To: development team
Subject: kick-off for a processor-controlled prosthetic knee

People who have lost a leg above the knee need a joint that gives way under control on stairs, swings freely in walking and folds for kneeling. We will build a microprocessor prosthetic knee, delivered with its tube pylon and foot receiver, for prosthetic workshops. Plan for 600 a year.

**Load and life**
- Wearers up to 125 kg; ISO 10328, level P6; 3 million steps.
- Proof loads: 2,490 N straight down on the top adapter, and 2,263 N along the forefoot line, which passes 120 mm in front of the ankle.

**Function**
- At least 110 N m of resistance to bending, up to 75° of flexion.
- At least 160° of flexion before the knee's own stop. The socket may limit it earlier.
- Change from stance to swing resistance within 0.15 s.
- If power fails, the knee must go to a resistance that is safe to stand on.
- 96 hours on a charge, at 3.7 V nominal.

**Size and mass**
- At most 330 mm of height above the pylon's upper end, 72 mm wide, and 110 mm deep when straight. It has to fit under trousers.
- 1,760 g complete with pylon and foot receiver.

**Interfaces**
- Socket and foot use the modular pyramid adapter: a male pyramid 15.6 mm over the flats at its tip, 10.5 mm high, with 8° flanks on a dome, held by four M8 set screws that allow 7° of tilt each way. The socket brings a receiver, the foot a male pyramid.
- The pylon is the usual 30 mm tube, cut to length by the fitter.

**Environment**
- IP44, −10 to +40 °C.

**Cost**
- Works cost of 3,500 euros, with tooling spread over three years. Processes and suppliers are open.

---

Heights are measured from the foot end; the front is −y.

**1. What the forefoot load asks for.** The 2,263 N has a vertical part of 2,249 N. At the top of the foot receiver it acts 118 mm in front of the pylon: 265 N m. A 30 × 2.5 mm tube has a section modulus of 1,372 mm³, so it carries 193 MPa in bending and 10 MPa direct. That calls for 7075-T6, which yields near 500 MPa.

**2. A knee centre that stands firm and then gets out of the way.** With four links, the straight knee turns about a point at y = −16, z = 480. A load from the top pyramid's tip to the ankle passes 9 mm in front of it and presses the knee straight. At the knee's own stop, at 170°, the tip has moved back to y = 46.
- A single pivot with the same 9 mm would put the folded tip at y = −6, so the thigh would run into the shin.
- A single pivot at the same height that folds as far back must stand at y = 10, some 35 mm behind the load. At 1,230 N the load would then hold the knee straight with 43 N m instead of 11, and the wearer has to overcome that to start a bend.

The four-bar costs three more pivots. Its links are 62.5 mm (front), 38 mm (lower), 47 mm (rear) and 24 mm (upper).

**3. Braking with oil.** A motor of 1 N m would need a 110:1 reducer, which the shin would have to turn backwards in every swing. An oil damper turns the work into heat and holds without current. Small motors set only its throttles.

**4. Getting 110 N m from a short lever.** The damper's lever about the knee is 20 mm when straight and 9.4 mm at 75°, so 110 N m there needs 11.7 kN.
- A 20 mm bore would need 37 MPa, over the 350 bar of small cartridge valves.
- A 25 mm bore (491 mm²) needs 24 MPa.

The relief valve opens at 275 bar. That caps the rod's push at 13.5 kN and allows 127 N m at 75°. The barrel's wall is 3.5 mm, with 114 MPa of hoop stress.

**5. A rod that must not buckle.** When straight, rod and eye stand 75 mm out of the gland. Taken as a cantilever, a 6 mm steel rod buckles at 5.8 kN and an 8 mm one at 18 kN. Against the 13.5 kN even the 8 mm rod has a factor of only 1.3, where hydraulic rods are given about 3, and a buckled rod lets the wearer fall. It is therefore a solid 10 mm, in hard-chromed 42CrMo4. Its last 18 mm taper to 8 mm at the eye, so that it passes between the upper link's ears with 0.4 mm to spare on each side. Early in the bend it leans forward, and a hollow 1 mm deep in the front of the lower link's well lets it pass. So tapered it buckles at about 42 kN, a factor of 3.1. Near 180° of flexion it would meet the grease sleeve on shaft C, so the knee's own stop stands at 170°, where 1 mm is left between them. The eye is 9 mm wide on an 8 mm pin: 13.5 kN / 72 mm² = 188 MPa, so its bush is woven PTFE on stainless steel, rated at 200 MPa.

**6. Two throttles, one for each direction.** Rotary spools of 6 mm run in bronze liners. Each inlet feeds two opposed windows, so pressure doesn't push the spool sideways. Flutes open the windows for swing, and tapering vees meter stance. A 10 mm geared stepper gives 0.05 N m; an assumed 5 N of O-ring drag at 3 mm radius takes 0.015 N m. From 80° (stance) to 40° (swing) at 450°/s takes 0.09 s. The gearing holds the setting without current.

**7. Pivots, and a rod in the way of one.** Upper front A and lower front B have 10 mm shafts in HK1012 needle bearings; lower rear C has an 8 mm shaft in full-complement bearings. At upper rear D the rod's axis passes 1 mm from the pivot, so no shaft can cross. Each arm of the rear link carries its own stub pin, pressed in and secured by an M3 cone-point screw. Acetal thrust collars with O-rings keep the grease in. A rubber ball touches first at the end of extension; a metal heel behind it is the stop.

**8. A shin that opens at the front.** The frame is a shell with about 3 mm of wall at the sides and 2 mm at the calf. A carbon lay-up would be lighter, but needs hand work and bonded inserts at the damper pin, the deck and the foot. The cost aim decides for one milling in 7075-T6. The lower link is a separate piece: two keels, 12 mm wide and 10 mm deep, key it into the deck, and two M6 and two M4 screws hold it. With it off, the damper comes out.

**9. Steel ends.** Pyramids, tube clamp and foot receiver are stainless 420 at about 40 HRC. Titanium would take some 40 % off their mass, but the cost aim rules it out. The lower pyramid's neck, 23 mm outside and 17 mm inside, carries 225 N m / 838 mm³ = 268 MPa plus 12 MPa direct. It strains enough there for gauges to tell toe from heel load.

**10. Charge, signals and splashes.** Over 96 hours a 1.8 Ah cell gives 18.8 mA on average. At 3,000 steps a day and four throttle moves of 0.025 C a step, the motors use 0.33 Ah, which leaves 15 mA for the electronics. Board and cell sit behind a plastic cover, which lets the radio through, under a rubber lid. A magnet on the piston and a Hall chip on the cylinder read the stroke. If power fails, a 470 mF capacitor turns the throttles to stance; an 80° turn of one throttle takes 0.05 C from it, or 0.1 V.

**Making 600 a year**
- Links, frame and cylinder: milled 7075-T6, which needs no dies. Inside corners are rounded for the cutters. Links and frame are tumbled and painted; the cylinder is hard anodised.
- Shafts, pins, rod, liners, collars and adapters: turned; steel running surfaces are ground.
- Front cover: injection-moulded PC-ABS, 2.4 mm wall, 0.7° of draft on ribs and bosses. One mould gives the shell, the bay's wall, the cell's ribs and the screw bosses.
- Knee pad, bumper, cover skins, lid, grommets and the side, port and stub caps: moulded rubber.
- Plates: laser-cut stainless 304.

**Bought**
- Needle bearings, bushes, seals, O-rings, magnets and screws.
- Relief, check and fill valves; stepper motors with angle sensors.
- Cell, capacitor, vibrator, strain gauges and charging socket.

**Leads**
- Six leads pass the lid: charging, Hall board, two motors and two gauges. Each has its own grommet, and a loop beside the damper that lets the cover be held 80 mm off.

**Assembly and service**
1. Build the damper: plugs and valves, liners (honed in place), motors with spools, store, foot, piston and rod, guide, gland, eye. Fill and bleed it.
2. Fit the gauged lower pyramid to the frame.
3. Tilt the damper in through the open front and pin its foot.
4. Lower the lower link over the rod and screw it down.
5. Join the rear link at C, then the upper link at the rod eye and D, then the front link at A and B.
6. Plug in the leads, close the cover, and stick on the two rubber skins that hide its screws.
7. The fitter cuts and clamps the pylon and aligns the leg. Two M8 × 16 set screws are to lie in the box for a tilted foot; they aren't in the model yet.

**Check against the brief**
- Proof loads, 125 kg, and the ultimate loads of ISO 10328 P6: to be tested. Pylon (203 MPa) and lower neck (280 MPa) are worked out; all other pieces in the load path are not proven, and must be worked out before release.
- 3 million steps: to be tested.
- 110 N m up to 75°: to be tested. The relief valve allows 127 N m at 75° and more when straighter.
- 160° of flexion: met, 170° at the knee's own stop. A socket will meet the calf earlier.
- Change within 0.15 s: to be tested in cold oil; 0.09 s at rated speed.
- Power failure: to be tested.
- 96 hours: to be tested. 3.7 V: met, one lithium cell.
- Size: met, at 298 of 330 mm above the pylon, 64 of 72 mm wide and 99 of 110 mm deep.
- 1,760 g: missed. The estimate is 2.00 kg, to be weighed. The aluminium frame and steel ends are the price of the cost aim, and titanium ends are the first remedy. The four ends weigh some 0.37 kg, so titanium saves 0.15 kg, which makes 1.85 kg. Will the buyer pay for that and accept the rest, or take 2.0 kg in steel?
- Interfaces: met at the pylon and the tube clamp, and at the foot only once the longer set screws are in the parts list. At the foot there is room for 7° of tilt. One M8 × 12 set screw would then keep only about 2 mm of thread; an M8 × 16 would reach 4 mm further and fill the wall's 5.6 mm. At the socket the pyramid has the standard sizes, but 7° of tilt is to be tested with the socket's own receiver.
- IP44, −10 to +40 °C: to be tested.
- 3,500 euros at 600 a year: not costed. It needs quotes for all pieces, with the moulds spread over 1,800 knees. The milled frame, steel ends and bought cartridge valves serve it.

**Trade-offs, and what they leave open**
- The rod eye's bush has only 6 % in hand when the relief valve opens. With 1,230 N on a straight knee the bearings at A then see an estimated 6.4 kN each, of 6.95 kN. The valve's tolerance and its pressure rise with flow could use up both margins. Its highest pressure must be worked out, and the setting lowered if need be: 110 N m at 75° takes only 240 bar.
- The 10 mm rod pushes more oil into the store than an 8 mm one, so only 0.9 ml is left there in reserve. The cold of −10 °C takes 0.5 ml of it, and the other 0.4 ml is for what the seals lose. That loss must be measured, and the service interval set by it.
- The damper's lever shrinks as the knee bends and reverses near 132°, so deep flexion is hardly damped. A kneeling wearer could drop through it, and the throttles can't prevent that: at 275 bar the damper holds some 50 N m at 110° and nothing at 132°. From 110° to the reversal the flexion throttle closes beyond its stance setting, which hardly brakes on so short a lever; past the reversal both throttles open. The instructions have the wearer take the weight on the sound leg and hands beyond 110°. Both are to be tested in kneeling. The hazard stays open: the damper's pivots must move so that its lever lasts deeper, or a buffer must take the end of the bend, unless the buyer agrees to kneeling with support only.
- The liners' press fit is their only seal, so their outside is held to ±0.005 mm.

The model that follows has the steel ends; titanium ones wait for the buyer's answer. I release nothing until the drop past 110° is settled and the flexion throttle's setting there has been found in kneeling.

design.py (build123d, millimetres) builds the pieces and their assembly, and ends with product, the parts list, where each made piece names the folder of its shop programs. Its other words: bodies: what moves as one, the first standing still; joins: how the copies of a body hold; joints: a tree, each at 0 in the pose drawn; holds_by: the pair that keeps a setting, or hand, or load; stops: copies that meet at the end of a range; loops: pins that close a linkage; springs: their two ends; cables: drawn only; order: each copy with the way it comes from, and how far; show: about six seconds of the product at work; stands: false if it is held, hung or bolted down; mounted: what a wall, door or bench holds; bends: pressed aside as the other moves; part_of: the larger machine; carries: the load of its use; yearly: how many are made in a year; spec: the ratings, loads, sizes and flows of such a product; drives: what moves each axis; tools: tool points with their payload; tolerances: datums, sizes and fits that matter, by piece. Part 1 of 4:

FILE: design.py
"""Four-bar prosthetic knee with a processor-controlled oil damper, on a 30 mm tube pylon."""

import math
from bisect import bisect
from collections import namedtuple
from functools import cache
from itertools import accumulate

from build123d import *


# ---------------------------------------------------------------- pivots (y, z); the front is -y, all run along x
A = (-16.5, 455.5)  # upper link, front link
B = (-17.5, 393)  # front link, lower link
C = (20.5, 396.5)  # lower link, rear link
D = (1.5, 440)  # rear link, upper link
E = (3, 453)  # upper link, rod eye
F = (-3.5, 239)  # damper foot, frame
FLEXION = 170
THIGH_LEAN = 10  # the top pyramid leans back
DECK_Z, DECK_SLOPE = 381.5, 8  # the frame's top rises to the rear
DRAFT = 0.7

FRONT_BEARING, REAR_BEARING = (10, 14, 12), (8, 12, 8)  # bore, outside, length: HK1012 at A and B, full-complement HN0808 at C, the same with a closed end at D
EYE_PIN_D, EYE_BUSH = 8, (10, 10)  # the bush stands out and takes the side thrust
COLLAR_T, COLLAR_RIM, COLLAR_SPIGOT, COLLAR_CORD, END_PLAY = 0.5, 1.5, 1.2, 1, 0.05  # a thrust collar with an O-ring shuts each bearing's bore
SHAFT_PLAY, PRESS, THIN_PRESS = 0.01, 0.04, 0.03  # off a shaft that runs; off a hole that grips a made pin, and a bought part
SIDE_GAP = COLLAR_T + END_PLAY
LEAD = 0.3  # lead-in of bores and shafts
PITCH = {1.6: 0.35, 2: 0.4, 2.5: 0.45, 3: 0.5, 4: 0.7, 5: 0.8, 6: 1, 8: 1.25}

# ---------------------------------------------------------------- front link, about B
CHEEK_IN, CHEEK_IN_LOW, CHEEK_LOW, CHEEK_HIGH, EGG_X = 25.5, 23.55, 29, 31.2, 31.8
A_ON_FRONT = (A[0] - B[0], A[1] - B[1])
RIM_AT, RIM_SLOPE, RIM_RUN, RIM_BLEND = (-26, 64), 11, 8, 40  # the cheeks' top: a point on it, its rise to the rear, and its curve up to pivot A
RIM_DIP, RIM_DIP_R, RIM_CREST_R, RIM_EDGE, CHEEK_EDGE = 4.6, 42, 12, 1.5, 1  # the rim dips between the cheeks, and is rounded
CHEEK_BACK = [(0, 0, 10), (44.3, 29.3, -43), (13, 50.5, -7.5), (*A_ON_FRONT, 9.4)]
CHEEK_STEP, CHEEK_COVE = 45, 13  # the cheeks step in under this height, by a cove of this radius
ROOM_FLARE = (6, 20)  # heights between which the room between the cheeks widens
EGG = [(*A_ON_FRONT, 8.2), (-3.5, 57, 4.3)]
CROWN = [(-12, -14.2, 6), (-2, -19.2, 8), (5, -23.5, 11.8), (13, -29.2, 14), (21, -33.5, 13), (33, -37.8, 12.2), (45, -39.8, 10.8), (54, -38.8, 9.4), (62, -36, 8.8), (74, -30, 8.8)]  # z, y in the middle, fall at x = 30
SCALLOP = [(-8, 25.4, -13.2, 58), (3, 24, -16.4, 57), (14, 23.2, -18.6, 53), (25, 23, -21.6, 50), (36, 24, -24.8, 51), (47, 27.5, -24.4, 61), (58, 30, -23.6, 70), (69, 31.2, -23.8, 73)]  # z, (x, y) in its middle, its angle from x
SCALLOP_R, SCALLOP_ARC = 65, 26
FRONT_ROOM = [(-12, -14, -13.2), (0, -14.8, -13.2), (8, -18.5, -13.2), (16, -24.6, -13.2), (24, -29.3, -15), (34, -33, -18.6), (42, -34.6, -23), (49, -34.8, -27.2), (56, -34.1, -29.8), (62, -33.4, -28), (74, -32, -24)]  # z, y in the middle, y at the cheeks
ROOM_CORNER = 4.5
ARCH_TOP, ARCH_R, ARCH_FOOT = 5, 30, [(-45, 5.5, 0), (-26.5, -10, -15.5)]
ARCH_BEVEL = (10, -16, -0.15)  # over the arch: z of the crease in the middle, its rise at x = 30, the slope
LEDGE_HALF, LEDGE_TOP, LEDGE_TIP, LEDGE_BLEND = 4.1, 57.2, -16, 4.2  # stop ledge between the ears
PAD_EDGE = [[(0, 13.8), (7, 15), (13, 18.3), (16.3, 22.5)], [(16.3, 22.5), (16.3, 32), (18.5, 40), (22, 47.5), (24.8, 53.5)], [(24.8, 53.5), (21, 55.4), (11, 53.4), (0, 52.2)]]
RIDGE_EDGE = [[(0, 11.2), (7, 12.5), (13.5, 15.9), (17.9, 20.8)], [(17.9, 20.8), (17.7, 31.5), (20.3, 39.6), (24.2, 47), (28, 54.5), (29.8, 62), (30.3, 70)], [(30.3, 70), (0, 70)]]  # the ridge runs round the pad and up to the rim's corners
PAD_SUNK, PAD_PROUD, PAD_CORNER = 1.2, 0.9, 1.6  # the ridge stands as high over the front as over the pad's seat
PAD_GROOVES, GROOVE_W, GROOVE_DEEP = (0, 6, 10.5, 14, 17.4, 19.4, 21.3), 0.9, 0.7

# ---------------------------------------------------------------- caps and lock plates
CAP_D, CAP_T, CAP_THREAD, CAP_STEM, CAP_HOLE, CAP_HOLE_R = 14, 1.2, 4, 7, 1.3, 5.2
LOCK_R, LOCK_T, LOCK_NOSE, LOCK_NOSE_R, LOCK_SCREW, LOCK_HOLE = 7.8, 0.8, 8.7, 2.1, 1.6, 1.8
LOCK_ANGLE_B, LOCK_ANGLE_C, LOCK_SPREAD = 120, 228, 12  # the front plates have a hole to each side of their nose's middle
CAP_ANGLE_B, CAP_ANGLE_C = 175, 95
SHAFT_FLAT = 0.8  # deep; keys the shaft to its lock plates
DARK_CAP_D, DARK_CAP_T, DARK_CAP_SCREW, DARK_CAP_SINK = 12, 1.2, (4, 8), 9
STUB_CAP_D, STUB_CAP_T, STUB_PROUD, STUB_CAP_STEM = 12, 0.8, 0.4, 4
STUB_SEAT_D, STUB_HEAD, STUB_PULLER = 9, (11, 0.6), (4, 6)  # a puller screws into the head, under the cap
KEEPER, KEEPER_X, KEEPER_DIP, KEEPER_GROOVE = (3, 5), 19.3, 35, (7.8, 3.2)  # a set screw's cone bears in a groove of each stub pin, so that it can't walk out; it comes from so far below the front
KEEPER_SPOT = (4, 7.8)  # the spot face that its hole starts on: diameter, and distance from pivot D
EYE_SEAT_D, EYE_SEAT_DEEP = 10, 2.3
EYE_SCREW = (4, 5)  # short, so that its thread ends outside the pin's shear plane

# ---------------------------------------------------------------- upper link, about A, along the top pyramid
SEAT_Z, NOSE_Y, NOSE_R, NOSE_UNDER = 12.5, -14.2, 20.3, 0.5
UPPER_HALF, UPPER_EDGE, HUB_R = 23, 2.4, 8.8
SKIRT_Z, SKIRT_ARCH, SKIRT_END = -6, 21, -11.05  # the nose hangs down at both sides of the bumper
UPPER_SIDE = [(0, 0, SEAT_Z), (-40, SEAT_Z, 0), (-40, SKIRT_Z, 0), (-15.5, SKIRT_Z - 4.5, -4.5), (-3, -8, 8), (4.3, -8, 8)]
EAR_SIDE = [(14.5, -7.5, 17), (0, 1.5, 9.5), (-3, -8, 7.99), (0.5, -14.5, 10)]
EAR_IN, EAR_OUT, EAR_EDGE, SLOT_BACK, SLOT_UNDER, SLOT_CORNER = 5.05, 14.25, 1.5, 10, -9, 4.2
HEEL_FRONT, HEEL_HALF, HEEL_CORNER, HEEL_TURN = -21, 4.1, 1.5, 0.8  # behind the bumper; it lands on the ledge when A has turned so far past straight
BUMPER_D, BUMPER_Y, BUMPER_SQUEEZE = 11.4, -27, 0.2  # the rubber ball in the nose's arch
BUMPER_HOLE, BUMPER_SEAT_D, POCKET_Z = (5, 6), 12, 1.2  # for its stem; one flat pocket seats the ball and the pyramid's screws
SPIGOT, SPIGOT_PLAY, SPIGOT_ROOM = (26, 13, 6.5), 0.16, 0.3  # keys the top pyramid in its pocket
TOP_SCREW, TOP_SCREW_X, TOP_SCREW_SEAT = (6, 12), 7.5, 10.5  # two draw it down from below

# ---------------------------------------------------------------- rear link, about C
D_ON_REAR = (D[0] - C[0], D[1] - C[1])
REAR_SIDE = [(0, 0, 8), (15.5, 33, -28), (*D_ON_REAR, 7.8), (2.5, 23, 31)]
ARM_IN, ARM_OUT, ARM_WAIST, ARM_EDGE = EAR_OUT + SIDE_GAP, 24.8, 18.5, 2.5
ARM_TAPER = (34, -9)  # the arms narrow between these heights
BARREL_HALF = EAR_OUT
BARREL_STEP = [(0, 0, 10.4), (-18, 2, 0), (-34, 9, 0), (-34, -12, 0), (8, -12, 0)]  # room for the lower link's sides
FORK_BOTTOM, FORK_CORNER, FORK_R = 15, 8, 22
CHANNEL_R, CHANNEL_Y, CHANNEL_LEAN = 5.4, -10.5, 8  # the way of rod and eye in full flexion
SLEEVE_L, SLEEVE_WAIST = 9.8, (9.4, 6.6)  # shuts the bearings where that way opens their bore

# ---------------------------------------------------------------- lower link, on the deck
LOWER_HALF, LOWER_IN = 23, BARREL_HALF + SIDE_GAP
LOWER_FRONT, LOWER_FRONT_TOP = -31.5, 384
B_BOSS_R, C_EAR_R, DIP = 9.6, 8.6, (5.3, 19.4, -10)
THROAT_AT, THROAT_R = (-34.1, 390.6), 6.5  # room for the front link's arch
LOWER_REAR, LOWER_REAR_SIDE = 35, 31  # y in the middle and at the sides
WELL_HALF, WELL_FRONT, WELL_REAR, WELL_CORNER, CRADLE_Z, CRADLE_REAR, LIP_Z = 10, -7, 18, 4.2, 3.2, 31.6, 7.5
LEG_HALF, LEG_DEEP, LEG_PLAY = 22, 10, 0.05  # two keels stiffen the link under its dip and key it into the deck
DECK_GAP = 0.2  # the link stands on its keels alone, and this seam is left over the deck
RAMP_AT, RAMP_LEAN, RAMP_REAR, RAMP_FLANGE, RAMP_CORNER = (-12.5, -5.5), 20, 13, 7, 2.2  # in front, their soles lie square to the front screws
DECK_SCREW_X = 17
FRONT_SCREW = (6, 16)  # goes up, and leans so that the driver comes straight in through the open front
REAR_SCREW, REAR_SCREW_AT, REAR_SCREW_SEAT = (4, 16), (16, 10), (7.4, -1)  # goes down through the keel, sunk under the rear link's sweep
DRAIN_AT, DRAIN_D = (3.2, 6), 2.8
ROD_ROOM = (-2.6, 11)  # y and diameter of an upright hollow in the well's front edge, where the rod leans forward early in the bend

# ---------------------------------------------------------------- frame
FRAME = [  # z, half width, front, rear, y of the widest line, fullness in front and behind, slope of the section
    (209, 22.2, -22.6, 22.2, 0, 2.05, 2.05, 0), (210.5, 23.8, -24.4, 23.8, 0, 2.1, 2.1, 0), (214, 25.5, -26.2, 25.6, 0, 2.25, 2.25, 0),
    (222, 27.2, -27.7, 27.3, -1, 2.45, 2.45, 0), (235, 28.4, -28.8, 28.7, -2, 2.85, 2.55, 0), (247, 29.1, -29.3, 29.8, -3, 3.7, 2.65, 0),
    (262, 30.4, -30.5, 31, -5, 4.3, 2.85, 0), (280, 31.6, -32, 33.4, -7, 4.6, 3.1, 1), (300, 32, -33, 36.7, -8, 4.8, 3.4, 2.5),
    (318, 32, -33, 39.7, -8, 4.8, 3.5, 4), (335, 32, -33, 40.9, -8, 4.8, 3.6, 5.5), (355, 32, -33.5, 39.8, -8, 4.8, 3.7, 7),
    (373, 31.9, -34, 37.4, -8, 5, 3.9, DECK_SLOPE), (378, 31.2, -34, 36.5, -8, 5, 4.1, DECK_SLOPE),
    (380.3, 29.6, -34, 35.9, -8, 5.2, 4.6, DECK_SLOPE), (DECK_Z, 27, -34, 35.4, -8, 5.5, 5.6, DECK_SLOPE)]
FRAME_ROOM = [  # z, half width, rear, fullness
    (238, 22, 26.8, 2.75), (252, 24.4, 28.1, 2.9), (262, 26.4, 29, 3), (280, 28.1, 31.3, 3.3), (300, 29, 34.5, 3.6), (318, 29, 37.4, 3.65),
    (336, 29, 38.9, 3.75), (355, 28.7, 38.2, 3.9), (378, 28.2, 35.8, 4)]
ROOM_BLEND, SLOT_HALF, SLOT_FRONT, SLOT_MOUTH = 6.3, 12, -19.8, 4  # the deck's slot lets the damper in
LID_ROOM = (26.5, 375.6)  # half width and top of the recess for the bay's lid
RIM_Y, SILL_Z, SILL_BLEND = -24, 246, 2  # the open front and its lower edge
NICHE_END, NICHE_FLOOR, NICHE_TOP, NICHE_BOTTOM, NICHE_CORNER = 9, 20.8, -4, -20.5, 2.5  # for the charging plug, from the deck
CHARGE_HOLE = (17.5, 6)  # x and diameter; the socket's lead goes down in it, and the lower link covers it
SOCKET_AT, SOCKET_D, SOCKET_L, SOCKET_NOSE = (27.4, -12.3), 8, 7, (10, 6)
PORT_CAP_D, PORT_CAP_L, PORT_CAP_RIBS, PORT_CAP_END = 12.6, 6.5, 3, 1.5
PLATE_T, SERIAL_PLATE, TYPE_PLATE = 0.5, ((18, 6.5), (-15, -8.5)), ((28, 6.5), (-14, -16))  # size and place
SIDE_CAP_D, SIDE_CAP_L, SIDE_CAP_DISH = 16.5, 5.6, (8, 0.5)
RUBBER_GRIP = 0.25  # a side, where rubber is pushed in or on
NOTCH_R = 5.5  # for the cover's lower boss

# ---------------------------------------------------------------- the frame's foot
FOOT_SLOT_HALF, FOOT_SLOT_Y = 6.1, (-16, 11.5)  # the damper's foot stands in it, and the gauges' leads come up behind that
FOOT_PIN_D, FOOT_PIN_L, SIDE_CAP_X = 10, 30, 24.3
SENSOR_SEAT_Z, SENSOR_PLAY, SENSOR_SCREW, SENSOR_SCREW_AT = 221, 0.15, (5, 30), ((8.8, -15), (8, 14))  # a driver reaches them through the deck's slot
SUMP_Y, SUMP_D = -14.5, 2.5  # the slot drains

# ---------------------------------------------------------------- front cover and its rubber pieces
COVER = [  # z, half width, front, fullness
    (230, 20, -31.4, 2.9), (246, 24.2, -32.4, 2.7), (256, 27.2, -33.2, 2.4), (266, 29, -34, 2.2), (280, 30.2, -35.5, 2), (298, 30.9, -37.7, 1.8),
    (313, 31, -39.9, 1.7), (328, 31, -42.6, 1.6), (345, 31, -44.8, 1.6), (362, 31, -44.8, 1.6), (378, 30.6, -42.8, 1.6), (386, 30, -40.7, 1.65), (399, 29, -36.5, 1.8)]
COVER_WALL, COVER_GAP, COVER_SHOULDER, COVER_STEP_Y, COVER_CLEAR, COVER_TONGUE = 2.4, 0.3, 378.3, -32, 1.7, 25.4
COVER_TAB, COVER_TAB_Y = [(15.8, SILL_Z + 0.3), (11.6, 234.5), (0, 232.6)], -29.6
SHUT_OFF, BAY_BLEND = 4, 0.7  # the rim's steps lean, for the mould; the bay's wall runs into the shell with a blend
COVER_SCREWS = [(-6.5, 381.5), (6.5, 381.5), (0, 242)]  # under the rubber pieces
COVER_BOSS_D, COVER_SEAT_D, COVER_SEAT_T = 9, 6.2, 2
SPRUE_AT, SPRUE_D = (0, 257), 2.6  # the stub that the gate leaves inside
BAY_SIZE, BAY_AT, BAY_CORNER, BAY_WALL = (47.6, 109.6), (-21.3, 318), 2.5, 1.4  # the wall round cell and board
LID_T, LID_GRIP, LID_SQUEEZE = 1, 2, 0.15  # its groove pinches that wall
BLISTER_W, BLISTER_CORNER, BLISTER_LOW = 7.2, 1.5, 4.4  # a row of sockets lies close under each low blister
BLISTERS = [(-1, (-51, -3), BLISTER_LOW), (1, (-51, -24), BLISTER_LOW), (1, (-26, 9), 9)]  # side, ends, height; the tall one covers the plugs of cell and vibrator
WINDOW, GROMMET_RIM, GROMMET_T, GROMMET_L, LEAD_D = (3.4, 9), 0.7, 1.2, 2, 1.8  # a grommet behind each plug pushes it through its window
LOOP_Y, COVER_OFF = -8.8, 80  # the leads' loops come down here; they let the cover be held so far off
SHIN_EDGE = [[(0, 339), (5, 340.3), (8.6, 346), (11.8, 360), (14, 378), (15.2, 398)], [(15.2, 398), (0, 398)]]
SHIN_GROOVES, BADGE, BADGE_STUD = (0, 6.5, 10.8), (24, 5, 388.5), 2.4
TEAR_EDGE = [[(0, 235.2), (6, 235.6), (9.8, 237.2), (10.6, 241)], [(10.6, 241), (9.7, 250), (7.6, 259), (4.4, 265.8), (0, 267.6)]]
TEAR_NOTCH, TEAR_NOTCH_R = (9.6, 250), 0.9  # the flap folds up between its two notches
INLAY_SUNK, SHIN_PROUD, TEAR_PROUD, INLAY_GAP = 1.1, 0.8, 0.3, 0.25

# ---------------------------------------------------------------- pyramids, clamp, pylon, receiver
# The pyramids and their four-screw receivers are the modular prosthetic adapter; the pylon is its 30 mm tube.
PYRAMID_AF, PYRAMID_H, PYRAMID_FLANK, PYRAMID_ROUND, PYRAMID_CROWN, PYRAMID_BLEND = 15.6, 10.5, 8, 20, (5.5, 2), 2
DOME_D, DOME_NECK, DOME_DROP, DOME_R, DOME_RIM = 35, (9, 10), 15.3, 26, 1
KNEE_HEIGHT = 295
NECK_D, NECK_BORE, NECK_BLEND, SENSOR_FLANGE, FLANGE_AF = 23, 17, 1.5, (42, 8), 28  # the gauged neck
GAUGE = (5, 40, 0.3)  # length, arc, thickness
PYLON_D, PYLON_WALL, PYLON_Z = 30, 2.5, (19, 189)
CLAMP = [(15.7, 159), (17.1, 161.3), (17.1, 178.5), (16.7, 179.2), (16.7, 192.5), (19.4, 196), (19.4, 198.5), (17.6, 206)]
CLAMP_MOUTH, CLAMP_PLAY = 25, 0.1
TIP_ROOM, CLAMP_CONE, RECEIVER_CONE = 28.2, (195.5, 202), (9.5, 3)  # the pyramid's tip swings 7 degrees each way in it
SET_SCREW_D, CLAMP_SCREW_L, FOOT_SCREW_L, SET_SCREW_SEAT = 8, 14, 12, 5.7
LUG_HALF, LUG_Y, LUG_Z, LUG_CORNER, LUG_ROUND = 7.3, 22.3, (161.3, 178.5), 2, 3
PINCH_Y, PINCH_Z, PINCH_D, PINCH_SEAT_D = 18.4, (166.3, 174.7), 5, 8.8
SLIT_W, SLIT_END, SLIT_EYE = 1, 184.5, (7.5, 5.5)
RECEIVER = [(17.2, 0), (20.2, 11), (20.2, 13.5), (17.2, 17.5), (17.2, 43), (15.7, 48.5)]
RECEIVER_SCREW_Z, RECEIVER_SCREW_R, RECEIVER_PLAY = 7, 19.2, 0.1

# ---------------------------------------------------------------- damper, from F along its axis but for rod and eye
DAMPER_L = math.dist(E, F)
DAMPER_LEAN = math.degrees(math.atan2(E[0] - F[0], E[1] - F[1]))
RELIEF_BAR = 275  # 180 N m at 45 degrees, 154 at 60, 127 at 75
BORE_D, BARREL_D, BARREL_Z, WEB_Z, GUIDE_SEAT = 25, 32, (20, 120), (40, 48), (26, 100.9)
STORE_D, STORE_OD, GUIDE_THREAD, GLAND_THREAD = 22, 28, (28, 1), (18, 1)
SEAL_CONE = 30  # lead-in of every bore that a seal enters
FOOT_R, FOOT_HALF, FOOT_NECK, FOOT_BUSH = 9.5, 5.5, (7.5, 3), (12, 12)  # the bush stands out and takes the side thrust
FOOT_FLANGE, FOOT_PILOT, FOOT_PLAY, FOOT_CUP, FOOT_SOCKET = 4.5, (23, 3), 0.04, (14, 3), 6.2
FOOT_SCREW, FOOT_SCREW_X, FOOT_DOWEL, FOOT_DOWEL_AT, RIB_R = (4, 12), 17.5, (2.5, 6), (13.6, 2), 4  # screws and dowel set pivot F square to the valve block
BLOCK_Z, BLOCK_HALF, BLOCK_Y, BLOCK_FLAT, BLOCK_CORNER = (45, 83), 20.2, 27.5, 15, 7.9
SPINE_Z, SPINE_HALF, SPINE_BLEND = (34, 112), (4.6, 6), 4.2  # under and over the block
VALVE_X, VALVE_Y, CROSS_Y, GALLERY_Y, STORE_PORT_Y = 10.3, 17.6, 19, 20, 8
OUTLET_Z, INLET_Z, RETURN_Z, TOP_PORT_Z, STORE_PORT_Z, VENT_Z = 57.5, 64, 78, 102.6, 44, 25.3
VALVE_TURN, VALVE_RANGE = 25, 120  # the windows' axis from x; the spool's turn, from wide open to shut
LINER_D, LINER_TOP, LINER_SEAT, LINER_GROOVE, LINER_WINDOW, LINER_MOUTH = 10, 68.3, 68.5, (8, 3.4), 2.4, (7, 6.5)
VALVE_FLANGE_R, LINER_FLANGE, MOTOR_FLANGE, VALVE_EAR_R = 5.4, 2, 1.5, 2.2
VALVE_SCREW, VALVE_DOWEL, VALVE_EAR_AT = (2, 8), (2.5, 8), 7.25  # one dowel clocks block, liner and motor
VALVE_HOLE, VALVE_SLOT = 2.4, (2.8, 2.53)  # the flanges take the dowel in a radial slot, as their seats centre them
LINER_BAND = 0.005  # each way on its diameter; the press fit is the liner's only seal
SPOOL_D, SPOOL_PLAY, SPOOL_Z, SPOOL_WAIST, SPOOL_SOCKET = 6, 0.01, (45, 67.5), 3.4, 5.5  # the liners are honed to this play after they are pressed in
SPOOL_RING, SPOOL_RING_Z, SPOOL_SCREW, SPOOL_SCREW_Z = (4, 1.2), 53.6, (2, 2), 47.5
FLUTE_D, FLUTE_AT, FLUTE_Z = 2.5, 2.3, 58  # each opens a window wide, for the swing
VEE_R, VEE_OFFSET, VEE_END, VEE_DROP = 2.25, 0.8, 100, 0.15  # a metering vee runs on from each flute; its floor is an arc off the axis, and fades out after 82 degrees
MOTOR_D, MOTOR_L, MOTOR_GEARS, MOTOR_PILOT, MOTOR_SHAFT, MOTOR_HOOD = 10, 26, 12, (6.95, 1.5), (3, 7, 1), (2.4, 3, 4)  # shaft: diameter, length, flat from its axis
CHECK_D, CHECK_L, CHECK_X = 7, 6, -5.5  # wider than the spool, so that the liner's end backs the valve over it against the oil
RELIEF_X, RELIEF_THREAD, RELIEF_STEM, RELIEF_BODY = 4.3, (8, 1), 6, (9.5, 12)
FILL_THREAD, FILL_STEM, FILL_HEAD = (6, 0.75), 5, (7.4, 2)
PORT_PLUG = (4, 4, 3.3)  # diameter, length, the passage behind it
GALLERY_STEP = (4, 20)  # the long upper gallery starts wider
PISTON_Z, PISTON_PLAY, PISTON_SPIGOT, PISTON_NOSE_D = (88.5, 100), 0.3, (18.8, 2.5), 11.9
PISTON_RING, PISTON_RING_Z, BAND_Z, SLIPPER_T = (17, 2.5), 96.8, (90, 94), 1.5  # the O-ring presses a slipper ring on the bore; a band guides
OVERTRAVEL = 1  # left between the piston's nose and the guide; the heel lands first
GUIDE_Z, GUIDE_STEM, GUIDE_COLLAR, GUIDE_RING, GUIDE_PLAY = 104.4, 6.5, 2, (23, 1.5), 0.06
BACKUP_T = 1  # a back-up ring behind the guide's O-ring shuts the gap to the bore
SEAL_OD, SEAL_H, SEAL_Z, ROD_HOLE = 16, 4, (108, 113), 10.2
GLAND_D, GLAND_AF, GLAND_HEAD, GLAND_NOSE_D, GLAND_TOP, ROD_BUSH, WIPER = 22, 19, 6, 17, 139, (12, 8), (14, 3)
WIPER_OVERSIZE = 0.2  # on its seat, as it is sold
ROD_SIZE, ROD_D, ROD_THREAD, ROD_STEM, ROD_CONE = 10, 9.94, (5, 0.8), 8, (1, 18)  # the cone takes it between the upper link's ears
RING_MAGNET, TILT_MAGNET, TILT_MAGNET_Z = (12, 20, 3), (4, 2), 42.5
EYE_R, EYE_HALF, EYE_SHANK = 7.5, EAR_IN - SIDE_GAP, 11
FLOAT_Z, FLOAT_H, FLOAT_PLAY, FLOAT_RING, FLOAT_CUP = 30, 7.5, 0.2, (18, 2), (14, 5)
RETURN_SPRING, STORE_SPRING = (1.6, 23, 5, 64), (1.3, 13.5, 3, 20.5)  # wire, outside, coils, free length

# ---------------------------------------------------------------- electronics
BOARD_W, BOARD_H, BOARD_T, BOARD_CORNER, BOARD_AT, BOARD_HOLES, BOARD_HOLE = 46, 54, 1.6, 2, (-25.8, 291), (34, 46), 2.4
BOARD_BOSS_D, BOARD_PILOT, BOARD_PILOT_L = 5, 1.7, 5.5
HALL_W, HALL_H, HALL_T, HALL_AT, HALL_HOLE = 9, 35, 1, (22.2, 101), 2.2  # on the side of the cylinder's spine
HALL_SCREWS, HALL_ELEMENT, HALL_LEAD = [(24, 86.5), (24, 97)], (20.5, 91.7), (22.2, 115)  # (y, z) on the damper
CELL_SIZE, CELL_AT, CELL_TAB, CELL_RIB_X, CELL_RIB_T = (34, 51.5, 10), (-33.6, 346), 4.5, 10, 1.4
CRADLE_PLAY, CRADLE_PITCH, CRADLE_SIDE, CRADLE_FOOT = 0.2, 26, 8.4, 2.9  # the cell lies on three ribs and stands on a fourth, between two at each side; two beads of the lid keep it there
BUZZER_D, BUZZER_T, BUZZER_AT = 10, 2.7, (0, 12)
TILT_ELEMENT = (0, -9.5)  # on the board, facing the cylinder's magnet
RESERVE_SIZE, RESERVE_AT, RESERVE_PADS = (14, 21, 3.2), (0, -11), (0, 2.5)
PLUG_X, PLUG_H, PLUG_PITCH = 19.3, 6.3, 10.8
PLUGS = {name: (s * PLUG_X, (1.5 - k) * PLUG_PITCH) for s, row in ((-1, ("charge", "hall", "flexion motor", "toe gauge")), (1, ("cell", "vibrator", "extension motor", "heel gauge"))) for k, name in enumerate(row)}  # on the board
LEADS = [name for name in PLUGS if name not in ("cell", "vibrator")]  # those that pass the lid


# ================================================================ geometry shared by the pieces
def turned(point, angle):
    c, s = math.cos(math.radians(angle)), math.sin(math.radians(angle))
    return (point[0] * c - point[1] * s, point[0] * s + point[1] * c)


def seen_from(origin, angle, point):
    """A (y, z) point in the axes that stand at origin, turned by angle."""
    return turned((point[0] - origin[0], point[1] - origin[1]), -angle)


def beside(point, angle, distance):
    return tuple(p + q for p, q in zip(point, turned((distance, 0), angle)))


def point(place, *at):
    return list((place * Pos(*at)).position)


def heading(place, *way):
    return list((place * Pos(*way)).position - place.position)


def linkage(flexion):
    """Turn of the front link, the rear link and the damper, and the piston's stroke, at this knee angle."""
    heading = lambda p, q: math.degrees(math.atan2(q[1] - p[1], q[0] - p[0]))
    d, e = seen_from(A, flexion, D), seen_from(A, flexion, E)
    far = (C[0] - d[0], C[1] - d[1])
    front, rear, span = math.dist(A, B), math.dist(C, D), math.dist(B, far)
    angle = heading(B, far) + math.degrees(math.acos((front**2 + span**2 - rear**2) / (2 * front * span)))
    a = beside(B, angle, front)
    d, e = (a[0] + d[0], a[1] + d[1]), (a[0] + e[0], a[1] + e[1])
    return angle - heading(B, A), heading(C, d) - heading(C, D), heading(F, e) - heading(F, E), DAMPER_L - math.dist(F, e)


def hinge_angle(flexion):
    """What pivot A turns through for this knee angle."""
    return flexion + linkage(flexion)[0]


D_ON_UPPER, E_ON_UPPER = seen_from(A, -THIGH_LEAN, D), seen_from(A, -THIGH_LEAN, E)
B_ON_LOWER, C_ON_LOWER = seen_from((0, DECK_Z), DECK_SLOPE, B), seen_from((0, DECK_Z), DECK_SLOPE, C)
THIGH = Location((0, *A), (-THIGH_LEAN, 0, 0))
DECK = Location((0, 0, DECK_Z), (DECK_SLOPE, 0, 0))
RAMP = Location((0, *RAMP_AT), (-RAMP_LEAN, 0, 0))  # on the deck
DAMPER = Location((0, *F), (-DAMPER_LEAN, 0, 0))
PYRAMID_L = DOME_DROP + DOME_RIM
TOP_Z = (THIGH * Pos(0, NOSE_Y, SEAT_Z + PYRAMID_L)).position.Z
TIP_Z = round(TOP_Z - KNEE_HEIGHT, 1)
FRONT_SHAFT_D, REAR_SHAFT_D = FRONT_BEARING[0], REAR_BEARING[0]
FRONT_SEAT, REAR_SEAT = FRONT_BEARING[1] - THIN_PRESS, REAR_BEARING[1] - THIN_PRESS
HUB_X = CHEEK_IN - SIDE_GAP
TAPER = math.tan(math.radians(DRAFT))
SIDES = (1, -1)
UP, DOWN, BACK, FORE = (0, 0, 1), (0, 0, -1), (0, 1, 0), (0, -1, 0)
STANDING = (Align.CENTER, Align.CENTER, Align.MIN)

# A hole from its mouth "at" along "way". kind: drill (ends in the point of the drill), flat, fine (flat and bored), ream, tap, flat tap, lead (a chamfer only), cone (a seal's lead-in, from start). under: how far the drill goes on. start: where it begins under a larger one.
Bore = namedtuple("Bore", "at way d depth kind lead pitch under start", defaults=("drill", 0, 0, 0, 0))


def tapped(at, way, d, depth, pitch=None, start=0, under=None):
    pitch = pitch or PITCH[d]
    return Bore(at, way, d, depth, "tap", 0, pitch, 2.5 * pitch if under is None else under, start)


def seal_cone(bore, d):
    """The lead-in from the bottom of this bore into a smaller one."""
    start, rise = bore.depth + bore.under, (pilot(bore) - d) / 2
    return Bore(bore.at, bore.way, d, start + rise / math.tan(math.radians(SEAL_CONE)), "cone", rise, start=start)


def cross_bore(half, place, d):
    """Reamed through from side to side in one pass, with a lead-in at both ends."""
    return [Bore((half, *place), (-1, 0, 0), d, 2 * half, "ream", LEAD), Bore((-half, *place), (1, 0, 0), d, 0, "lead", LEAD)]


def placed(place, *bores):
    """The same holes, moved to this place."""
    return [bore._replace(at=tuple(point(place, *bore.at)), way=tuple(heading(place, *bore.way))) for bore in bores]


def pilot(bore):
    """The drill that goes before a tap or a reamer."""
    size = bore.d - bore.pitch if "tap" in bore.kind else bore.d - 0.2 if bore.kind == "ream" else bore.d
    step = 0.05 if size <= 3 else 0.1 if size <= 13 else 0.5
    return round(math.floor(size / step + (0.01 if size > 13 else 0.51)) * step, 2)


def bore_solid(bore):
    r, core, end = bore.d / 2, pilot(bore) / 2, bore.depth + bore.under
    points = [(0, bore.start - 0.01), (r + bore.lead, bore.start - 0.01)] + [(r + bore.lead, bore.start), (r, bore.start + bore.lead)] * bool(bore.lead)
    if bore.kind == "cone":
        points = [(0, bore.start), (r + bore.lead, bore.start), (r, end), (0, end)]
    elif bore.kind == "lead":
        points += [(0, bore.start + bore.lead)]
    elif bore.kind == "drill" or bore.under:
        points += [(r, bore.depth)] + [(core, bore.depth), (core, end)] * bool(bore.under) + [(0, end + 0.6 * core * (bore.kind != "flat tap"))]
    else:
        points += [(r, end), (0, end)]
    return Plane(bore.at, z_dir=bore.way) * Solid.revolve(Face(Wire.make_polygon([(x, 0, z) for x, z in points])), 360, Axis.Z)


def drill(part, bores):
    with BuildPart() as drilled:
        add(part)
        for bore in bores:
            add(bore_solid(bore), mode=Mode.SUBTRACT)
    return drilled.part


def belt(*discs):
    """The outline that runs anticlockwise round discs (x, y, r): r is negative for a hollow, 0 for a corner."""
    ways = [math.atan2(q[1] - p[1], q[0] - p[0]) - math.acos((p[2] - q[2]) / math.dist(p[:2], q[:2])) for p, q in zip(discs, discs[1:] + discs[:1])]
    on = lambda disc, way: Vector(disc[0] + disc[2] * math.cos(way), disc[1] + disc[2] * math.sin(way))
    edges = []
    for k, disc in enumerate(discs):
        sweep = (ways[k] - ways[k - 1]) % math.tau - math.tau * (disc[2] < 0)
        if disc[2]:
            edges.append(Edge.make_three_point_arc(on(disc, ways[k - 1]), on(disc, ways[k - 1] + sweep / 2), on(disc, ways[k])))
        edges.append(Edge.make_line(on(disc, ways[k]), on(discs[(k + 1) % len(discs)], ways[k])))
    return Face(Wire(edges))


def shield(runs, shrink=0, corner=0):
    """An outline that is the same left and right, from the curves of its right half, bottom to top."""
    middle, high = (runs[0][0][1] + runs[-1][-1][1]) / 2, (runs[-1][-1][1] - runs[0][0][1]) / 2
    wide = max(x for run in runs for x, _ in run)
    runs = [[(x * (1 - shrink / wide), middle + (y - middle) * (1 - shrink / high)) for x, y in run] for run in runs]
    left = [[(-x, y) for x, y in run[::-1]] for run in runs[::-1]]
    curves = [left[-1][:-1] + runs[0], *runs[1:-1], runs[-1] + left[0][1:], *left[1:-1]]
    face = Face(Wire([Edge.make_spline([Vector(p) for p in curve]) for curve in curves]))
    return face.fillet_2d(corner - shrink, face.vertices()) if corner else face


def across(face, start, end):
    """A side outline (y, z), drawn out along x."""
    return Solid.extrude(Plane.YZ.offset(start) * face, (end - start, 0, 0))


def through(face, start=-60, end=60):
    """A front outline (x, z), drawn out along y."""
    return Solid.extrude(Plane.XZ.offset(-start) * face, (0, end - start, 0))


def corners(*points):
    return Face(Wire.make_polygon([Vector(p) for p in points]))


def spun(points, rounds=()):
    """A half section (r, z) for revolving about z; rounds: (r, z, radius) of corners that are blended."""
    face = Face(Wire.make_polygon([(r, 0, z) for r, z in points]))
    for r, z, radius in rounds:
        face = face.fillet_2d(radius, [min(face.vertices(), key=lambda v: math.dist((v.X, v.Z), (r, z)))])
    return face


def even(rows, count):
    """Rows at even steps, on curves that pass through the given ones and never overshoot them."""
    steps = [math.hypot(b[0] - a[0], b[1] - a[1]) for a, b in zip(rows, rows[1:])]
    rates = [[(v - u) / h for u, v in zip(a, b)] for a, b, h in zip(rows, rows[1:], steps)]
    slopes = [rates[0], *([2 * p * q / (p + q) if p * q > 0 else 0 for p, q in zip(a, b)] for a, b in zip(rates, rates[1:])), rates[-1]]
    run, out = [0, *accumulate(steps)], []
    for i in range(count):
        k = min(bisect(run, s := run[-1] * i / (count - 1)) - 1, len(steps) - 1)
        t, h = (s - run[k]) / steps[k], steps[k]
        out.append([(1 + 2 * t) * (1 - t) ** 2 * a + t * (1 - t) ** 2 * h * p + t * t * (3 - 2 * t) * b + t * t * (t - 1) * h * q for a, b, p, q in zip(rows[k], rows[k + 1], slopes[k], slopes[k + 1])])
    return out


def bow(half, base, tip, fullness, lean=0):
    """Half a superellipse from (half, base) over (0, tip) to (-half, base); its flanks lean in by lean."""
    turns = [k * math.pi / 200 for k in range(201)]
    rise = [math.sin(t) ** (2 / fullness) if 0 < k < 200 else 0 for k, t in enumerate(turns)]
    fine = [Vector((half - lean * abs(tip - base) * r) * math.copysign(abs(math.cos(t)) ** (2 / fullness), math.cos(t)), base + (tip - base) * r) for t, r in zip(turns, rise)]
    run = [0, *accumulate((b - a).length for a, b in zip(fine, fine[1:]))]
    spots = [(bisect(run, s := run[-1] * k / 12) - 1, s) for k in range(1, 12)]
    points = [fine[0], *(fine[i] + (fine[i + 1] - fine[i]) * ((s - run[i]) / (run[i + 1] - run[i])) for i, s in spots), fine[-1]]
    ways = [Vector(-lean, way * math.copysign(1, tip - base)).normalized() * (run[-1] / 12) for way in SIDES]
    return Edge.make_spline(points, ways, parameters=list(range(13)), scale=False)


def closed(edge, y, spread=0):
    """A curve that runs from right to left, closed by a box that reaches to y."""
    right, left = edge @ 0, edge @ 1
    return Wire([edge, *Wire.make_polygon([left, (left.X - spread, y), (right.X + spread, y), right], close=False).edges()])


def ring_groove(ring, bore, z):
    """Points of a shaft's half section at an O-ring that is squeezed by 15% in this bore, going up."""
    root, wide = bore / 2 - 0.85 * ring[1], round(1.3 * ring[1], 1) / 2
    return [(root, z - wide), (root, z + wide)]


# ================================================================ the four links
@cache
def crown(shift=0, bevel=(0, 0, 0)):
    """All behind the front link's domed front, moved back by shift, or tipped about a bevel's crease."""
    reach, (crease, rise, slope) = 34, bevel
    arc = lambda y, fall: Edge.make_bezier((reach, y + fall), (0, y - fall), (-reach, y + fall))
    return Solid.make_loft([Pos(0, shift, z) * closed(arc(y + slope * (z - crease), (fall - slope * rise) * (reach / 30) ** 2), 20) for z, y, fall in even(CROWN, 14)])


def scallop():
    """The hollow flank between the ridge and the cheek."""
    sections = []
    for z, x, y, angle in SCALLOP:
        centre = beside((x, y), angle - 90, SCALLOP_R)
        start, middle, end = (Vector(*beside(centre, angle + 90 + s * SCALLOP_ARC / 2, SCALLOP_R), z) for s in (1, 0, -1))
        sections.append(Wire([Edge.make_three_point_arc(start, middle, end), *Wire.make_polygon([end, (45, end.Y, z), (45, -60, z), (start.X, -60, z), start], close=False).edges()]))
    return Solid.make_loft(sections)


def front_room():
    sections = []
    for z, middle, side in even(FRONT_ROOM, 16):
        t = min(max((z - ROOM_FLARE[0]) / (ROOM_FLARE[1] - ROOM_FLARE[0]), 0), 1)
        half = CHEEK_IN_LOW + (CHEEK_IN - CHEEK_IN_LOW) * t * t * (3 - 2 * t)
        plan = Face(closed(Edge.make_three_point_arc((half, side), (0, middle), (-half, side)), 25))
        sections.append(Pos(0, 0, z) * plan.fillet_2d(ROOM_CORNER, plan.vertices().sort_by(Axis.Y)[:2]).outer_wire())
    return Solid.make_loft(sections)


def stop_ledge():
    """Its top takes the heel when the knee is straight; the rod eye meets its underside in full flexion."""
    eye = seen_from(A, hinge_angle(FLEXION), E)
    way = math.degrees(math.atan2(eye[1], eye[0]))
    touch = beside(beside(A_ON_FRONT, way, math.hypot(*eye)), way - 90, EYE_R)
    tip = beside(touch, way, (LEDGE_TIP - touch[0]) / math.cos(math.radians(way)))
    root = beside(touch, way, 30)
    return across(corners(tip, (LEDGE_TIP, LEDGE_TOP), (-45, LEDGE_TOP), (-45, root[1]), root), -LEDGE_HALF, LEDGE_HALF)


def lock_outline(place, angle, play=0, spread=0):
    return belt((*place, LOCK_R + play), *((*beside(place, angle + turn, LOCK_NOSE), LOCK_NOSE_R + play) for turn in sorted({-spread, spread})))


RIM = Location((0, *RIM_AT), (RIM_SLOPE, 0, 0))


def cheeks():
    """The link from the side, as wide as its stepped cheeks."""
    step = CHEEK_HIGH - CHEEK_LOW
    foot = CHEEK_STEP - math.sqrt(step * (2 * CHEEK_COVE - step))
    blend = beside(beside(RIM_AT, RIM_SLOPE, RIM_RUN), RIM_SLOPE + 90, RIM_BLEND)
    with BuildSketch() as front:
        with BuildLine():
            Polyline((CHEEK_LOW, foot), (CHEEK_LOW, -15), (0, -15), (0, 80), (CHEEK_HIGH, 80), (CHEEK_HIGH, CHEEK_STEP))
            TangentArc((CHEEK_LOW, foot), (CHEEK_HIGH, CHEEK_STEP), tangent=(0, 1))
        make_face()
        mirror(about=Plane.YZ)
    with BuildPart() as blank:
        add(across(belt(*CHEEK_BACK, (*blend, -RIM_BLEND), (*beside(RIM_AT, RIM_SLOPE, -20), 0), *ARCH_FOOT), -35, 35))
        add(through(front.sketch.face()), mode=Mode.INTERSECT)
        fillet([e for e in blank.edges() if min(abs(v.X) for v in e.vertices()) >= CHEEK_LOW - 0.01 and abs(e.center().X) > 1 and e.bounding_box().max.Y > -17 and e.bounding_box().size.Z > 0.01 and (e.center().Z > 60 or e.center().Y > -17)], CHEEK_EDGE)
    return blank.part


def under_rim():
    """All behind the domed front and under the dipping rim, whose edge is rounded."""
    both = RIM_DIP_R + RIM_CREST_R
    crest = math.sqrt(both**2 - (both - RIM_DIP) ** 2) + 0.01
    outline = belt((40, -90, 0), (40, 0, 0), (crest, -RIM_CREST_R, RIM_CREST_R), (0, RIM_DIP_R - RIM_DIP, -RIM_DIP_R), (-crest, -RIM_CREST_R, RIM_CREST_R), (-40, 0, 0), (-40, -90, 0))
    with BuildPart() as front:
        add(crown())
        add(RIM * through(outline), mode=Mode.INTERSECT)
        fillet([e for e in front.edges() if e.bounding_box().max.Y < -20 and e.bounding_box().min.Z > LEDGE_TOP - 3], RIM_EDGE)
    return front.part


@cache
def front_link_form():
    with BuildPart() as hollow:
        add(front_room())
        add(stop_ledge(), mode=Mode.SUBTRACT)
        fillet([e for e in hollow.edges() if e.geom_type != GeomType.LINE and abs((e @ 0).X) < LEDGE_HALF + 0.01], LEDGE_BLEND)
    with BuildPart() as under_ridge:
        add(crown(PAD_SUNK))
        add(crown(PAD_SUNK, ARCH_BEVEL), mode=Mode.INTERSECT)
        flank = scallop()
        add([flank, flank.mirror(Plane.YZ)], mode=Mode.SUBTRACT)
    with BuildPart() as link:
        add(cheeks())
        add(Solid.make_box(66, 30, 70, Plane((-33, -53, 0))) - under_rim(), mode=Mode.SUBTRACT)
        add(through(corners((-33, -11), (33, -11), (33, 67), (-33, 67)) - shield(RIDGE_EDGE, 0, PAD_CORNER), -50, -3) - under_ridge.part, mode=Mode.SUBTRACT)
        add(through(shield(PAD_EDGE, 0, PAD_CORNER), -50, -20) - crown(PAD_SUNK), mode=Mode.SUBTRACT)
        add(hollow.part, mode=Mode.SUBTRACT)
        arch = Pos(0, ARCH_TOP - ARCH_R) * Face(Wire.make_circle(ARCH_R))
        add(through(arch, -50, FRONT_ROOM[0][2] + 0.5), mode=Mode.SUBTRACT)
        for s in SIDES:
            add(across(belt(*EGG), s * (CHEEK_HIGH - 1), s * EGG_X))
            add(across(lock_outline((0, 0), LOCK_ANGLE_B, 0.1, LOCK_SPREAD), s * (CHEEK_LOW - LOCK_T), s * EGG_X), mode=Mode.SUBTRACT)
    return link.part


FRONT_LINK_BORES = [
    *(Bore((s * EGG_X, *A_ON_FRONT), (-s, 0, 0), DARK_CAP_D + 0.2, DARK_CAP_T, "flat") for s in SIDES),
    *cross_bore(EGG_X - DARK_CAP_T, A_ON_FRONT, FRONT_SHAFT_D), *cross_bore(CHEEK_LOW - LOCK_T, (0, 0), FRONT_SHAFT_D),
    *(tapped((s * (CHEEK_LOW - LOCK_T), *beside((0, 0), LOCK_ANGLE_B + LOCK_SPREAD, LOCK_NOSE)), (-s, 0, 0), LOCK_SCREW, 2.8) for s in SIDES)]


def make_front_link():
    return drill(front_link_form(), FRONT_LINK_BORES)


def grooves(places, surface, z, height):
    """Upright grooves at these distances from the middle, down to surface."""
    return [Solid.make_box(GROOVE_W, 45, height, Plane((x - GROOVE_W / 2, -60, z))) - surface for x in sorted({s * p for p in places for s in SIDES})]


def make_knee_pad():
    with BuildPart() as pad:
        add(through(shield(PAD_EDGE, INLAY_GAP, PAD_CORNER), -50, -20))
        add(crown(-PAD_PROUD), mode=Mode.INTERSECT)
        add(crown(PAD_SUNK), mode=Mode.SUBTRACT)
        add(grooves(PAD_GROOVES, crown(GROOVE_DEEP - PAD_PROUD), 10, 50), mode=Mode.SUBTRACT)
    return pad.part


# The heel's end lies flat on the front link's ledge when it lands.
HEEL_LEAN = THIGH_LEAN - HEEL_TURN
HEEL_END = Rot(HEEL_LEAN, 0, 0) * Pos(0, 0, B[1] + LEDGE_TOP - A[1])


def heel():
    """Its end reaches just past the ledge's tip, and runs on into the hub."""
    front, back = (point(HEEL_END, 0, y, 0)[1:] for y in (HEEL_FRONT - 2, LEDGE_TIP - A_ON_FRONT[0] + 1))
    with BuildPart() as post:
        with BuildSketch(Plane.XY.offset(POCKET_Z)):
            with Locations((0, HEEL_FRONT / 2)):
                RectangleRounded(2 * HEEL_HALF, -HEEL_FRONT, HEEL_CORNER)
        extrude(amount=-15)
        add(across(corners(front, back, (SKIRT_END + 1, SLOT_UNDER - 1), (0, SLOT_UNDER - 1), (0, SEAT_Z), (front[0], SEAT_Z)), -EAR_IN, EAR_IN), mode=Mode.INTERSECT)
    return post.part


def under_nose():
    """The arched hollow in which the bumper hangs, with the pocket round the heel."""
    seat = TOP_SCREW_SEAT / 2
    right = [(0, BUMPER_Y, BUMPER_SEAT_D / 2), (TOP_SCREW_X, NOSE_Y, seat)]
    with BuildPart() as hollow:
        add(through(Pos(0, NOSE_UNDER - SKIRT_ARCH) * Face(Wire.make_circle(SKIRT_ARCH).rotate(Axis.Z, -90)), -45, SKIRT_END))
        fillet(hollow.faces().sort_by(Axis.Y)[-1].edges(), SLOT_CORNER)
        plan = belt(*right, (-TOP_SCREW_X, NOSE_Y, seat)) - corners((-20, NOSE_Y), (20, NOSE_Y), (20, 0), (-20, 0))
        extrude(Pos(0, 0, POCKET_Z) * plan.face(), 30, dir=DOWN)
    return hollow.part

@cache
def upper_link_form():
    with BuildPart() as ears:
        add(across(belt(*EAR_SIDE), -EAR_OUT, EAR_OUT))
        fillet([e for s in (0, -1) for e in ears.faces().sort_by(Axis.X)[s].edges()], EAR_EDGE)
    with BuildPart() as link:
        add(across(belt(*UPPER_SIDE), -30, 30))
        plan = belt((0, NOSE_Y, NOSE_R), (UPPER_HALF - 12, -7.5, 12), (UPPER_HALF, 20, 0), (-UPPER_HALF, 20, 0), (12 - UPPER_HALF, -7.5, 12))
        add(Solid.extrude(Pos(0, 0, -30) * plan, (0, 0, 50)), mode=Mode.INTERSECT)
        fillet([e for e in link.edges() if abs(e.tangent_at(0.5).X) < 0.999 or e.geom_type != GeomType.LINE if abs(e.tangent_at(0.5).Z) < 0.999 or abs(e.center().X) > UPPER_HALF - 0.01 and e.center().Y > 0], UPPER_EDGE)
        add(under_nose(), mode=Mode.SUBTRACT)
        add([ears.part, heel()])
        with BuildSketch(Plane.XY.offset(SEAT_Z)):
            with Locations((0, NOSE_Y)):
                SlotOverall(*SPIGOT[:2])
        extrude(amount=-SPIGOT[2] - SPIGOT_ROOM, mode=Mode.SUBTRACT)
        with BuildSketch(Plane.XY.offset(POCKET_Z)):
            with Locations(*[(s * TOP_SCREW_X, NOSE_Y) for s in SIDES]):
                Circle(TOP_SCREW_SEAT / 2)
        extrude(amount=-30, mode=Mode.SUBTRACT)
        with BuildSketch(Plane.YZ):
            Circle(HUB_R)
        extrude(amount=HUB_X, both=True)
        with BuildSketch():
            with Locations((0, SLOT_BACK + 20)):
                RectangleRounded(2 * EAR_IN, 40, SLOT_CORNER)
        extrude(amount=30, both=True, mode=Mode.SUBTRACT)
        with Locations((0, 0, SLOT_UNDER - 10)):
            Box(2 * EAR_IN, 40, 20, mode=Mode.SUBTRACT)
    return link.part


UPPER_LINK_BORES = [
    *cross_bore(HUB_X, (0, 0), FRONT_SEAT), *cross_bore(EAR_OUT, D_ON_UPPER, REAR_SEAT),
    *(Bore((s * EAR_OUT, *E_ON_UPPER), (-s, 0, 0), EYE_SEAT_D, EYE_SEAT_DEEP, "flat") for s in SIDES),
    *cross_bore(EAR_OUT - EYE_SEAT_DEEP, E_ON_UPPER, EYE_PIN_D),
    *(Bore((s * TOP_SCREW_X, NOSE_Y, SEAT_Z), DOWN, TOP_SCREW[0] + 0.4, SEAT_Z - POCKET_Z + 0.3, start=SPIGOT[2] + SPIGOT_ROOM) for s in SIDES),
    Bore((0, BUMPER_Y, POCKET_Z), UP, *BUMPER_HOLE, "flat")]


def make_upper_link():
    return drill(upper_link_form(), UPPER_LINK_BORES)


@cache
def rear_link_form():
    high, low = ARM_TAPER
    corner_z = FORK_BOTTOM + FORK_R - 0.05 - math.sqrt((FORK_R - FORK_CORNER) ** 2 - (ARM_IN - FORK_CORNER) ** 2)
    fork = belt((0, FORK_BOTTOM + FORK_R, FORK_R), (ARM_IN - FORK_CORNER, corner_z, FORK_CORNER), (ARM_IN, 60, 0), (-ARM_IN, 60, 0), (FORK_CORNER - ARM_IN, corner_z, FORK_CORNER))
    with BuildSketch() as front:
        with BuildLine():
            TangentArc((ARM_OUT, high), (ARM_WAIST, low), tangent=(0, -1))
            Polyline((ARM_WAIST, low), (0, low), (0, 60), (ARM_OUT, 60), (ARM_OUT, high))
        make_face()
        mirror(about=Plane.YZ)
    with BuildPart() as link:
        add(across(belt(*REAR_SIDE), -30, 30))
        add(through(front.sketch.face()), mode=Mode.INTERSECT)
        fillet([e for e in link.edges() if abs(e.center().X) > BARREL_HALF and not (abs(e.center().Z - high) < 0.01 and e.geom_type == GeomType.LINE)], ARM_EDGE)
        add(through(fork), mode=Mode.SUBTRACT)
        for s in SIDES:
            add(across(belt(*BARREL_STEP), s * BARREL_HALF, s * 30), mode=Mode.SUBTRACT)
        with BuildSketch(Plane(Location((0, CHANNEL_Y, 0), (CHANNEL_LEAN, 0, 0)))):
            with Locations((0, -20)):
                SlotCenterToCenter(40, 2 * CHANNEL_R, rotation=90)
        extrude(amount=30, both=True, mode=Mode.SUBTRACT)
    return link.part


STUB_SEAT_X = ARM_OUT + STUB_PROUD - STUB_CAP_T - STUB_HEAD[1]
REAR_LINK_BORES = [
    *(Bore((s * ARM_OUT, *D_ON_REAR), (-s, 0, 0), STUB_CAP_D, ARM_OUT - STUB_SEAT_X, "flat") for s in SIDES),
    *cross_bore(STUB_SEAT_X, D_ON_REAR, STUB_SEAT_D), *cross_bore(BARREL_HALF, (0, 0), REAR_SEAT)]
KEEPER_OUT = (0, *turned((-1, 0), KEEPER_DIP))
KEEPER_BORES = [bore for s in SIDES for bore in (
    Bore((s * KEEPER_X, *beside(D_ON_REAR, 180 + KEEPER_DIP, KEEPER_SPOT[1] + 5)), tuple(-v for v in KEEPER_OUT), KEEPER_SPOT[0], 5, "flat"),
    tapped((s * KEEPER_X, *beside(D_ON_REAR, 180 + KEEPER_DIP, KEEPER_SPOT[1])), tuple(-v for v in KEEPER_OUT), KEEPER[0], KEEPER_SPOT[1] - STUB_SEAT_D / 2 + 1, under=0.8))]


def make_rear_link():
    return drill(rear_link_form(), KEEPER_BORES + REAR_LINK_BORES)


def leg_side():
    """A keel under the lower link, from the side."""
    (y, z), lean, rear = RAMP_AT, math.tan(math.radians(RAMP_LEAN)), WELL_REAR - LEG_PLAY
    return [(y + (z - DECK_GAP) / lean, DECK_GAP), (y + (z + LEG_DEEP) / lean, -LEG_DEEP), (rear, -LEG_DEEP), (rear, DECK_GAP)]


@cache
def lower_link_form():
    on_deck = lambda y, z: seen_from((0, DECK_Z), DECK_SLOPE, (y, z))
    foot = (LOWER_FRONT + DECK_GAP * math.sin(math.radians(DECK_SLOPE))) / math.cos(math.radians(DECK_SLOPE))
    side = belt((foot, DECK_GAP, 0), (LOWER_REAR + 1, DECK_GAP, 0), (LOWER_REAR + 1, 2, 0), (*C_ON_LOWER, C_EAR_R), DIP, (*B_ON_LOWER, B_BOSS_R), (*on_deck(*THROAT_AT), -THROAT_R), (*on_deck(LOWER_FRONT, LOWER_FRONT_TOP), 0))
    plan = Face(closed(Edge.make_three_point_arc((LOWER_HALF, LOWER_REAR_SIDE), (0, LOWER_REAR), (-LOWER_HALF, LOWER_REAR_SIDE)), -40))
    with BuildPart() as keel:
        add(across(corners(*leg_side()), WELL_HALF, LEG_HALF))
        fillet(keel.edges().filter_by(Axis.Z).sort_by(Axis.X)[-1], WELL_CORNER)
    with BuildPart() as link:
        add(across(side, -30, 30))
        add(Solid.extrude(plan.fillet_2d(2, plan.vertices().sort_by(Axis.Y)[-2:]), (0, 0, 30)), mode=Mode.INTERSECT)
        add([keel.part, keel.part.mirror(Plane.YZ)])
        for half, rear, floor in ((WELL_HALF, WELL_REAR, -1), (LOWER_IN, CRADLE_REAR, CRADLE_Z)):
            with BuildSketch(Plane.XY.offset(floor)):
                with Locations((0, (WELL_FRONT + rear) / 2)):
                    RectangleRounded(2 * half, rear - WELL_FRONT, WELL_CORNER)
            extrude(amount=30, mode=Mode.SUBTRACT)
        with Locations((0, CRADLE_REAR, LIP_Z)):
            Box(2 * LOWER_IN, 16, 20, align=STANDING, mode=Mode.SUBTRACT)
        for s in SIDES:
            add(across(lock_outline(C_ON_LOWER, LOCK_ANGLE_C - DECK_SLOPE, 0.1), s * (LOWER_HALF - LOCK_T), s * 30), mode=Mode.SUBTRACT)
    return link.part


FRONT_SCREWS, REAR_SCREWS = ([(s * x, y) for s in SIDES] for x, y in ((DECK_SCREW_X, 0), REAR_SCREW_AT))
REAR_SCREW_MOUTH, REAR_SCREW_GRIP = C_ON_LOWER[1] + 3, REAR_SCREW_SEAT[1] + LEG_DEEP
LEG_BORES = placed(RAMP, *(tapped((*at, 0), UP, FRONT_SCREW[0], FRONT_SCREW[1] - RAMP_FLANGE + 1.5, under=1.5)._replace(kind="flat tap") for at in FRONT_SCREWS))
LOWER_LINK_BORES = [
    *(Bore((*at, REAR_SCREW_MOUTH), DOWN, REAR_SCREW_SEAT[0], REAR_SCREW_MOUTH - REAR_SCREW_SEAT[1], "flat") for at in REAR_SCREWS),
    *(Bore((*at, REAR_SCREW_SEAT[1]), DOWN, REAR_SCREW[0] + 0.5, REAR_SCREW_GRIP + 0.3) for at in REAR_SCREWS),
    *cross_bore(LOWER_HALF, B_ON_LOWER, FRONT_SEAT), *cross_bore(LOWER_HALF - LOCK_T, C_ON_LOWER, REAR_SHAFT_D),
    *(tapped((s * (LOWER_HALF - LOCK_T), *beside(C_ON_LOWER, LOCK_ANGLE_C - DECK_SLOPE, LOCK_NOSE)), (-s, 0, 0), LOCK_SCREW, 3.5) for s in SIDES),
    *(Bore((s * LOWER_HALF, *DRAIN_AT), (-s, 0, 0), DRAIN_D, LOWER_HALF - LOWER_IN + 0.3) for s in SIDES),
    Bore((0, *seen_from((0, DECK_Z), DECK_SLOPE, (ROD_ROOM[0], DECK_Z - 3))), (0, *turned((0, 1), -DECK_SLOPE)), ROD_ROOM[1], 14, "flat")]
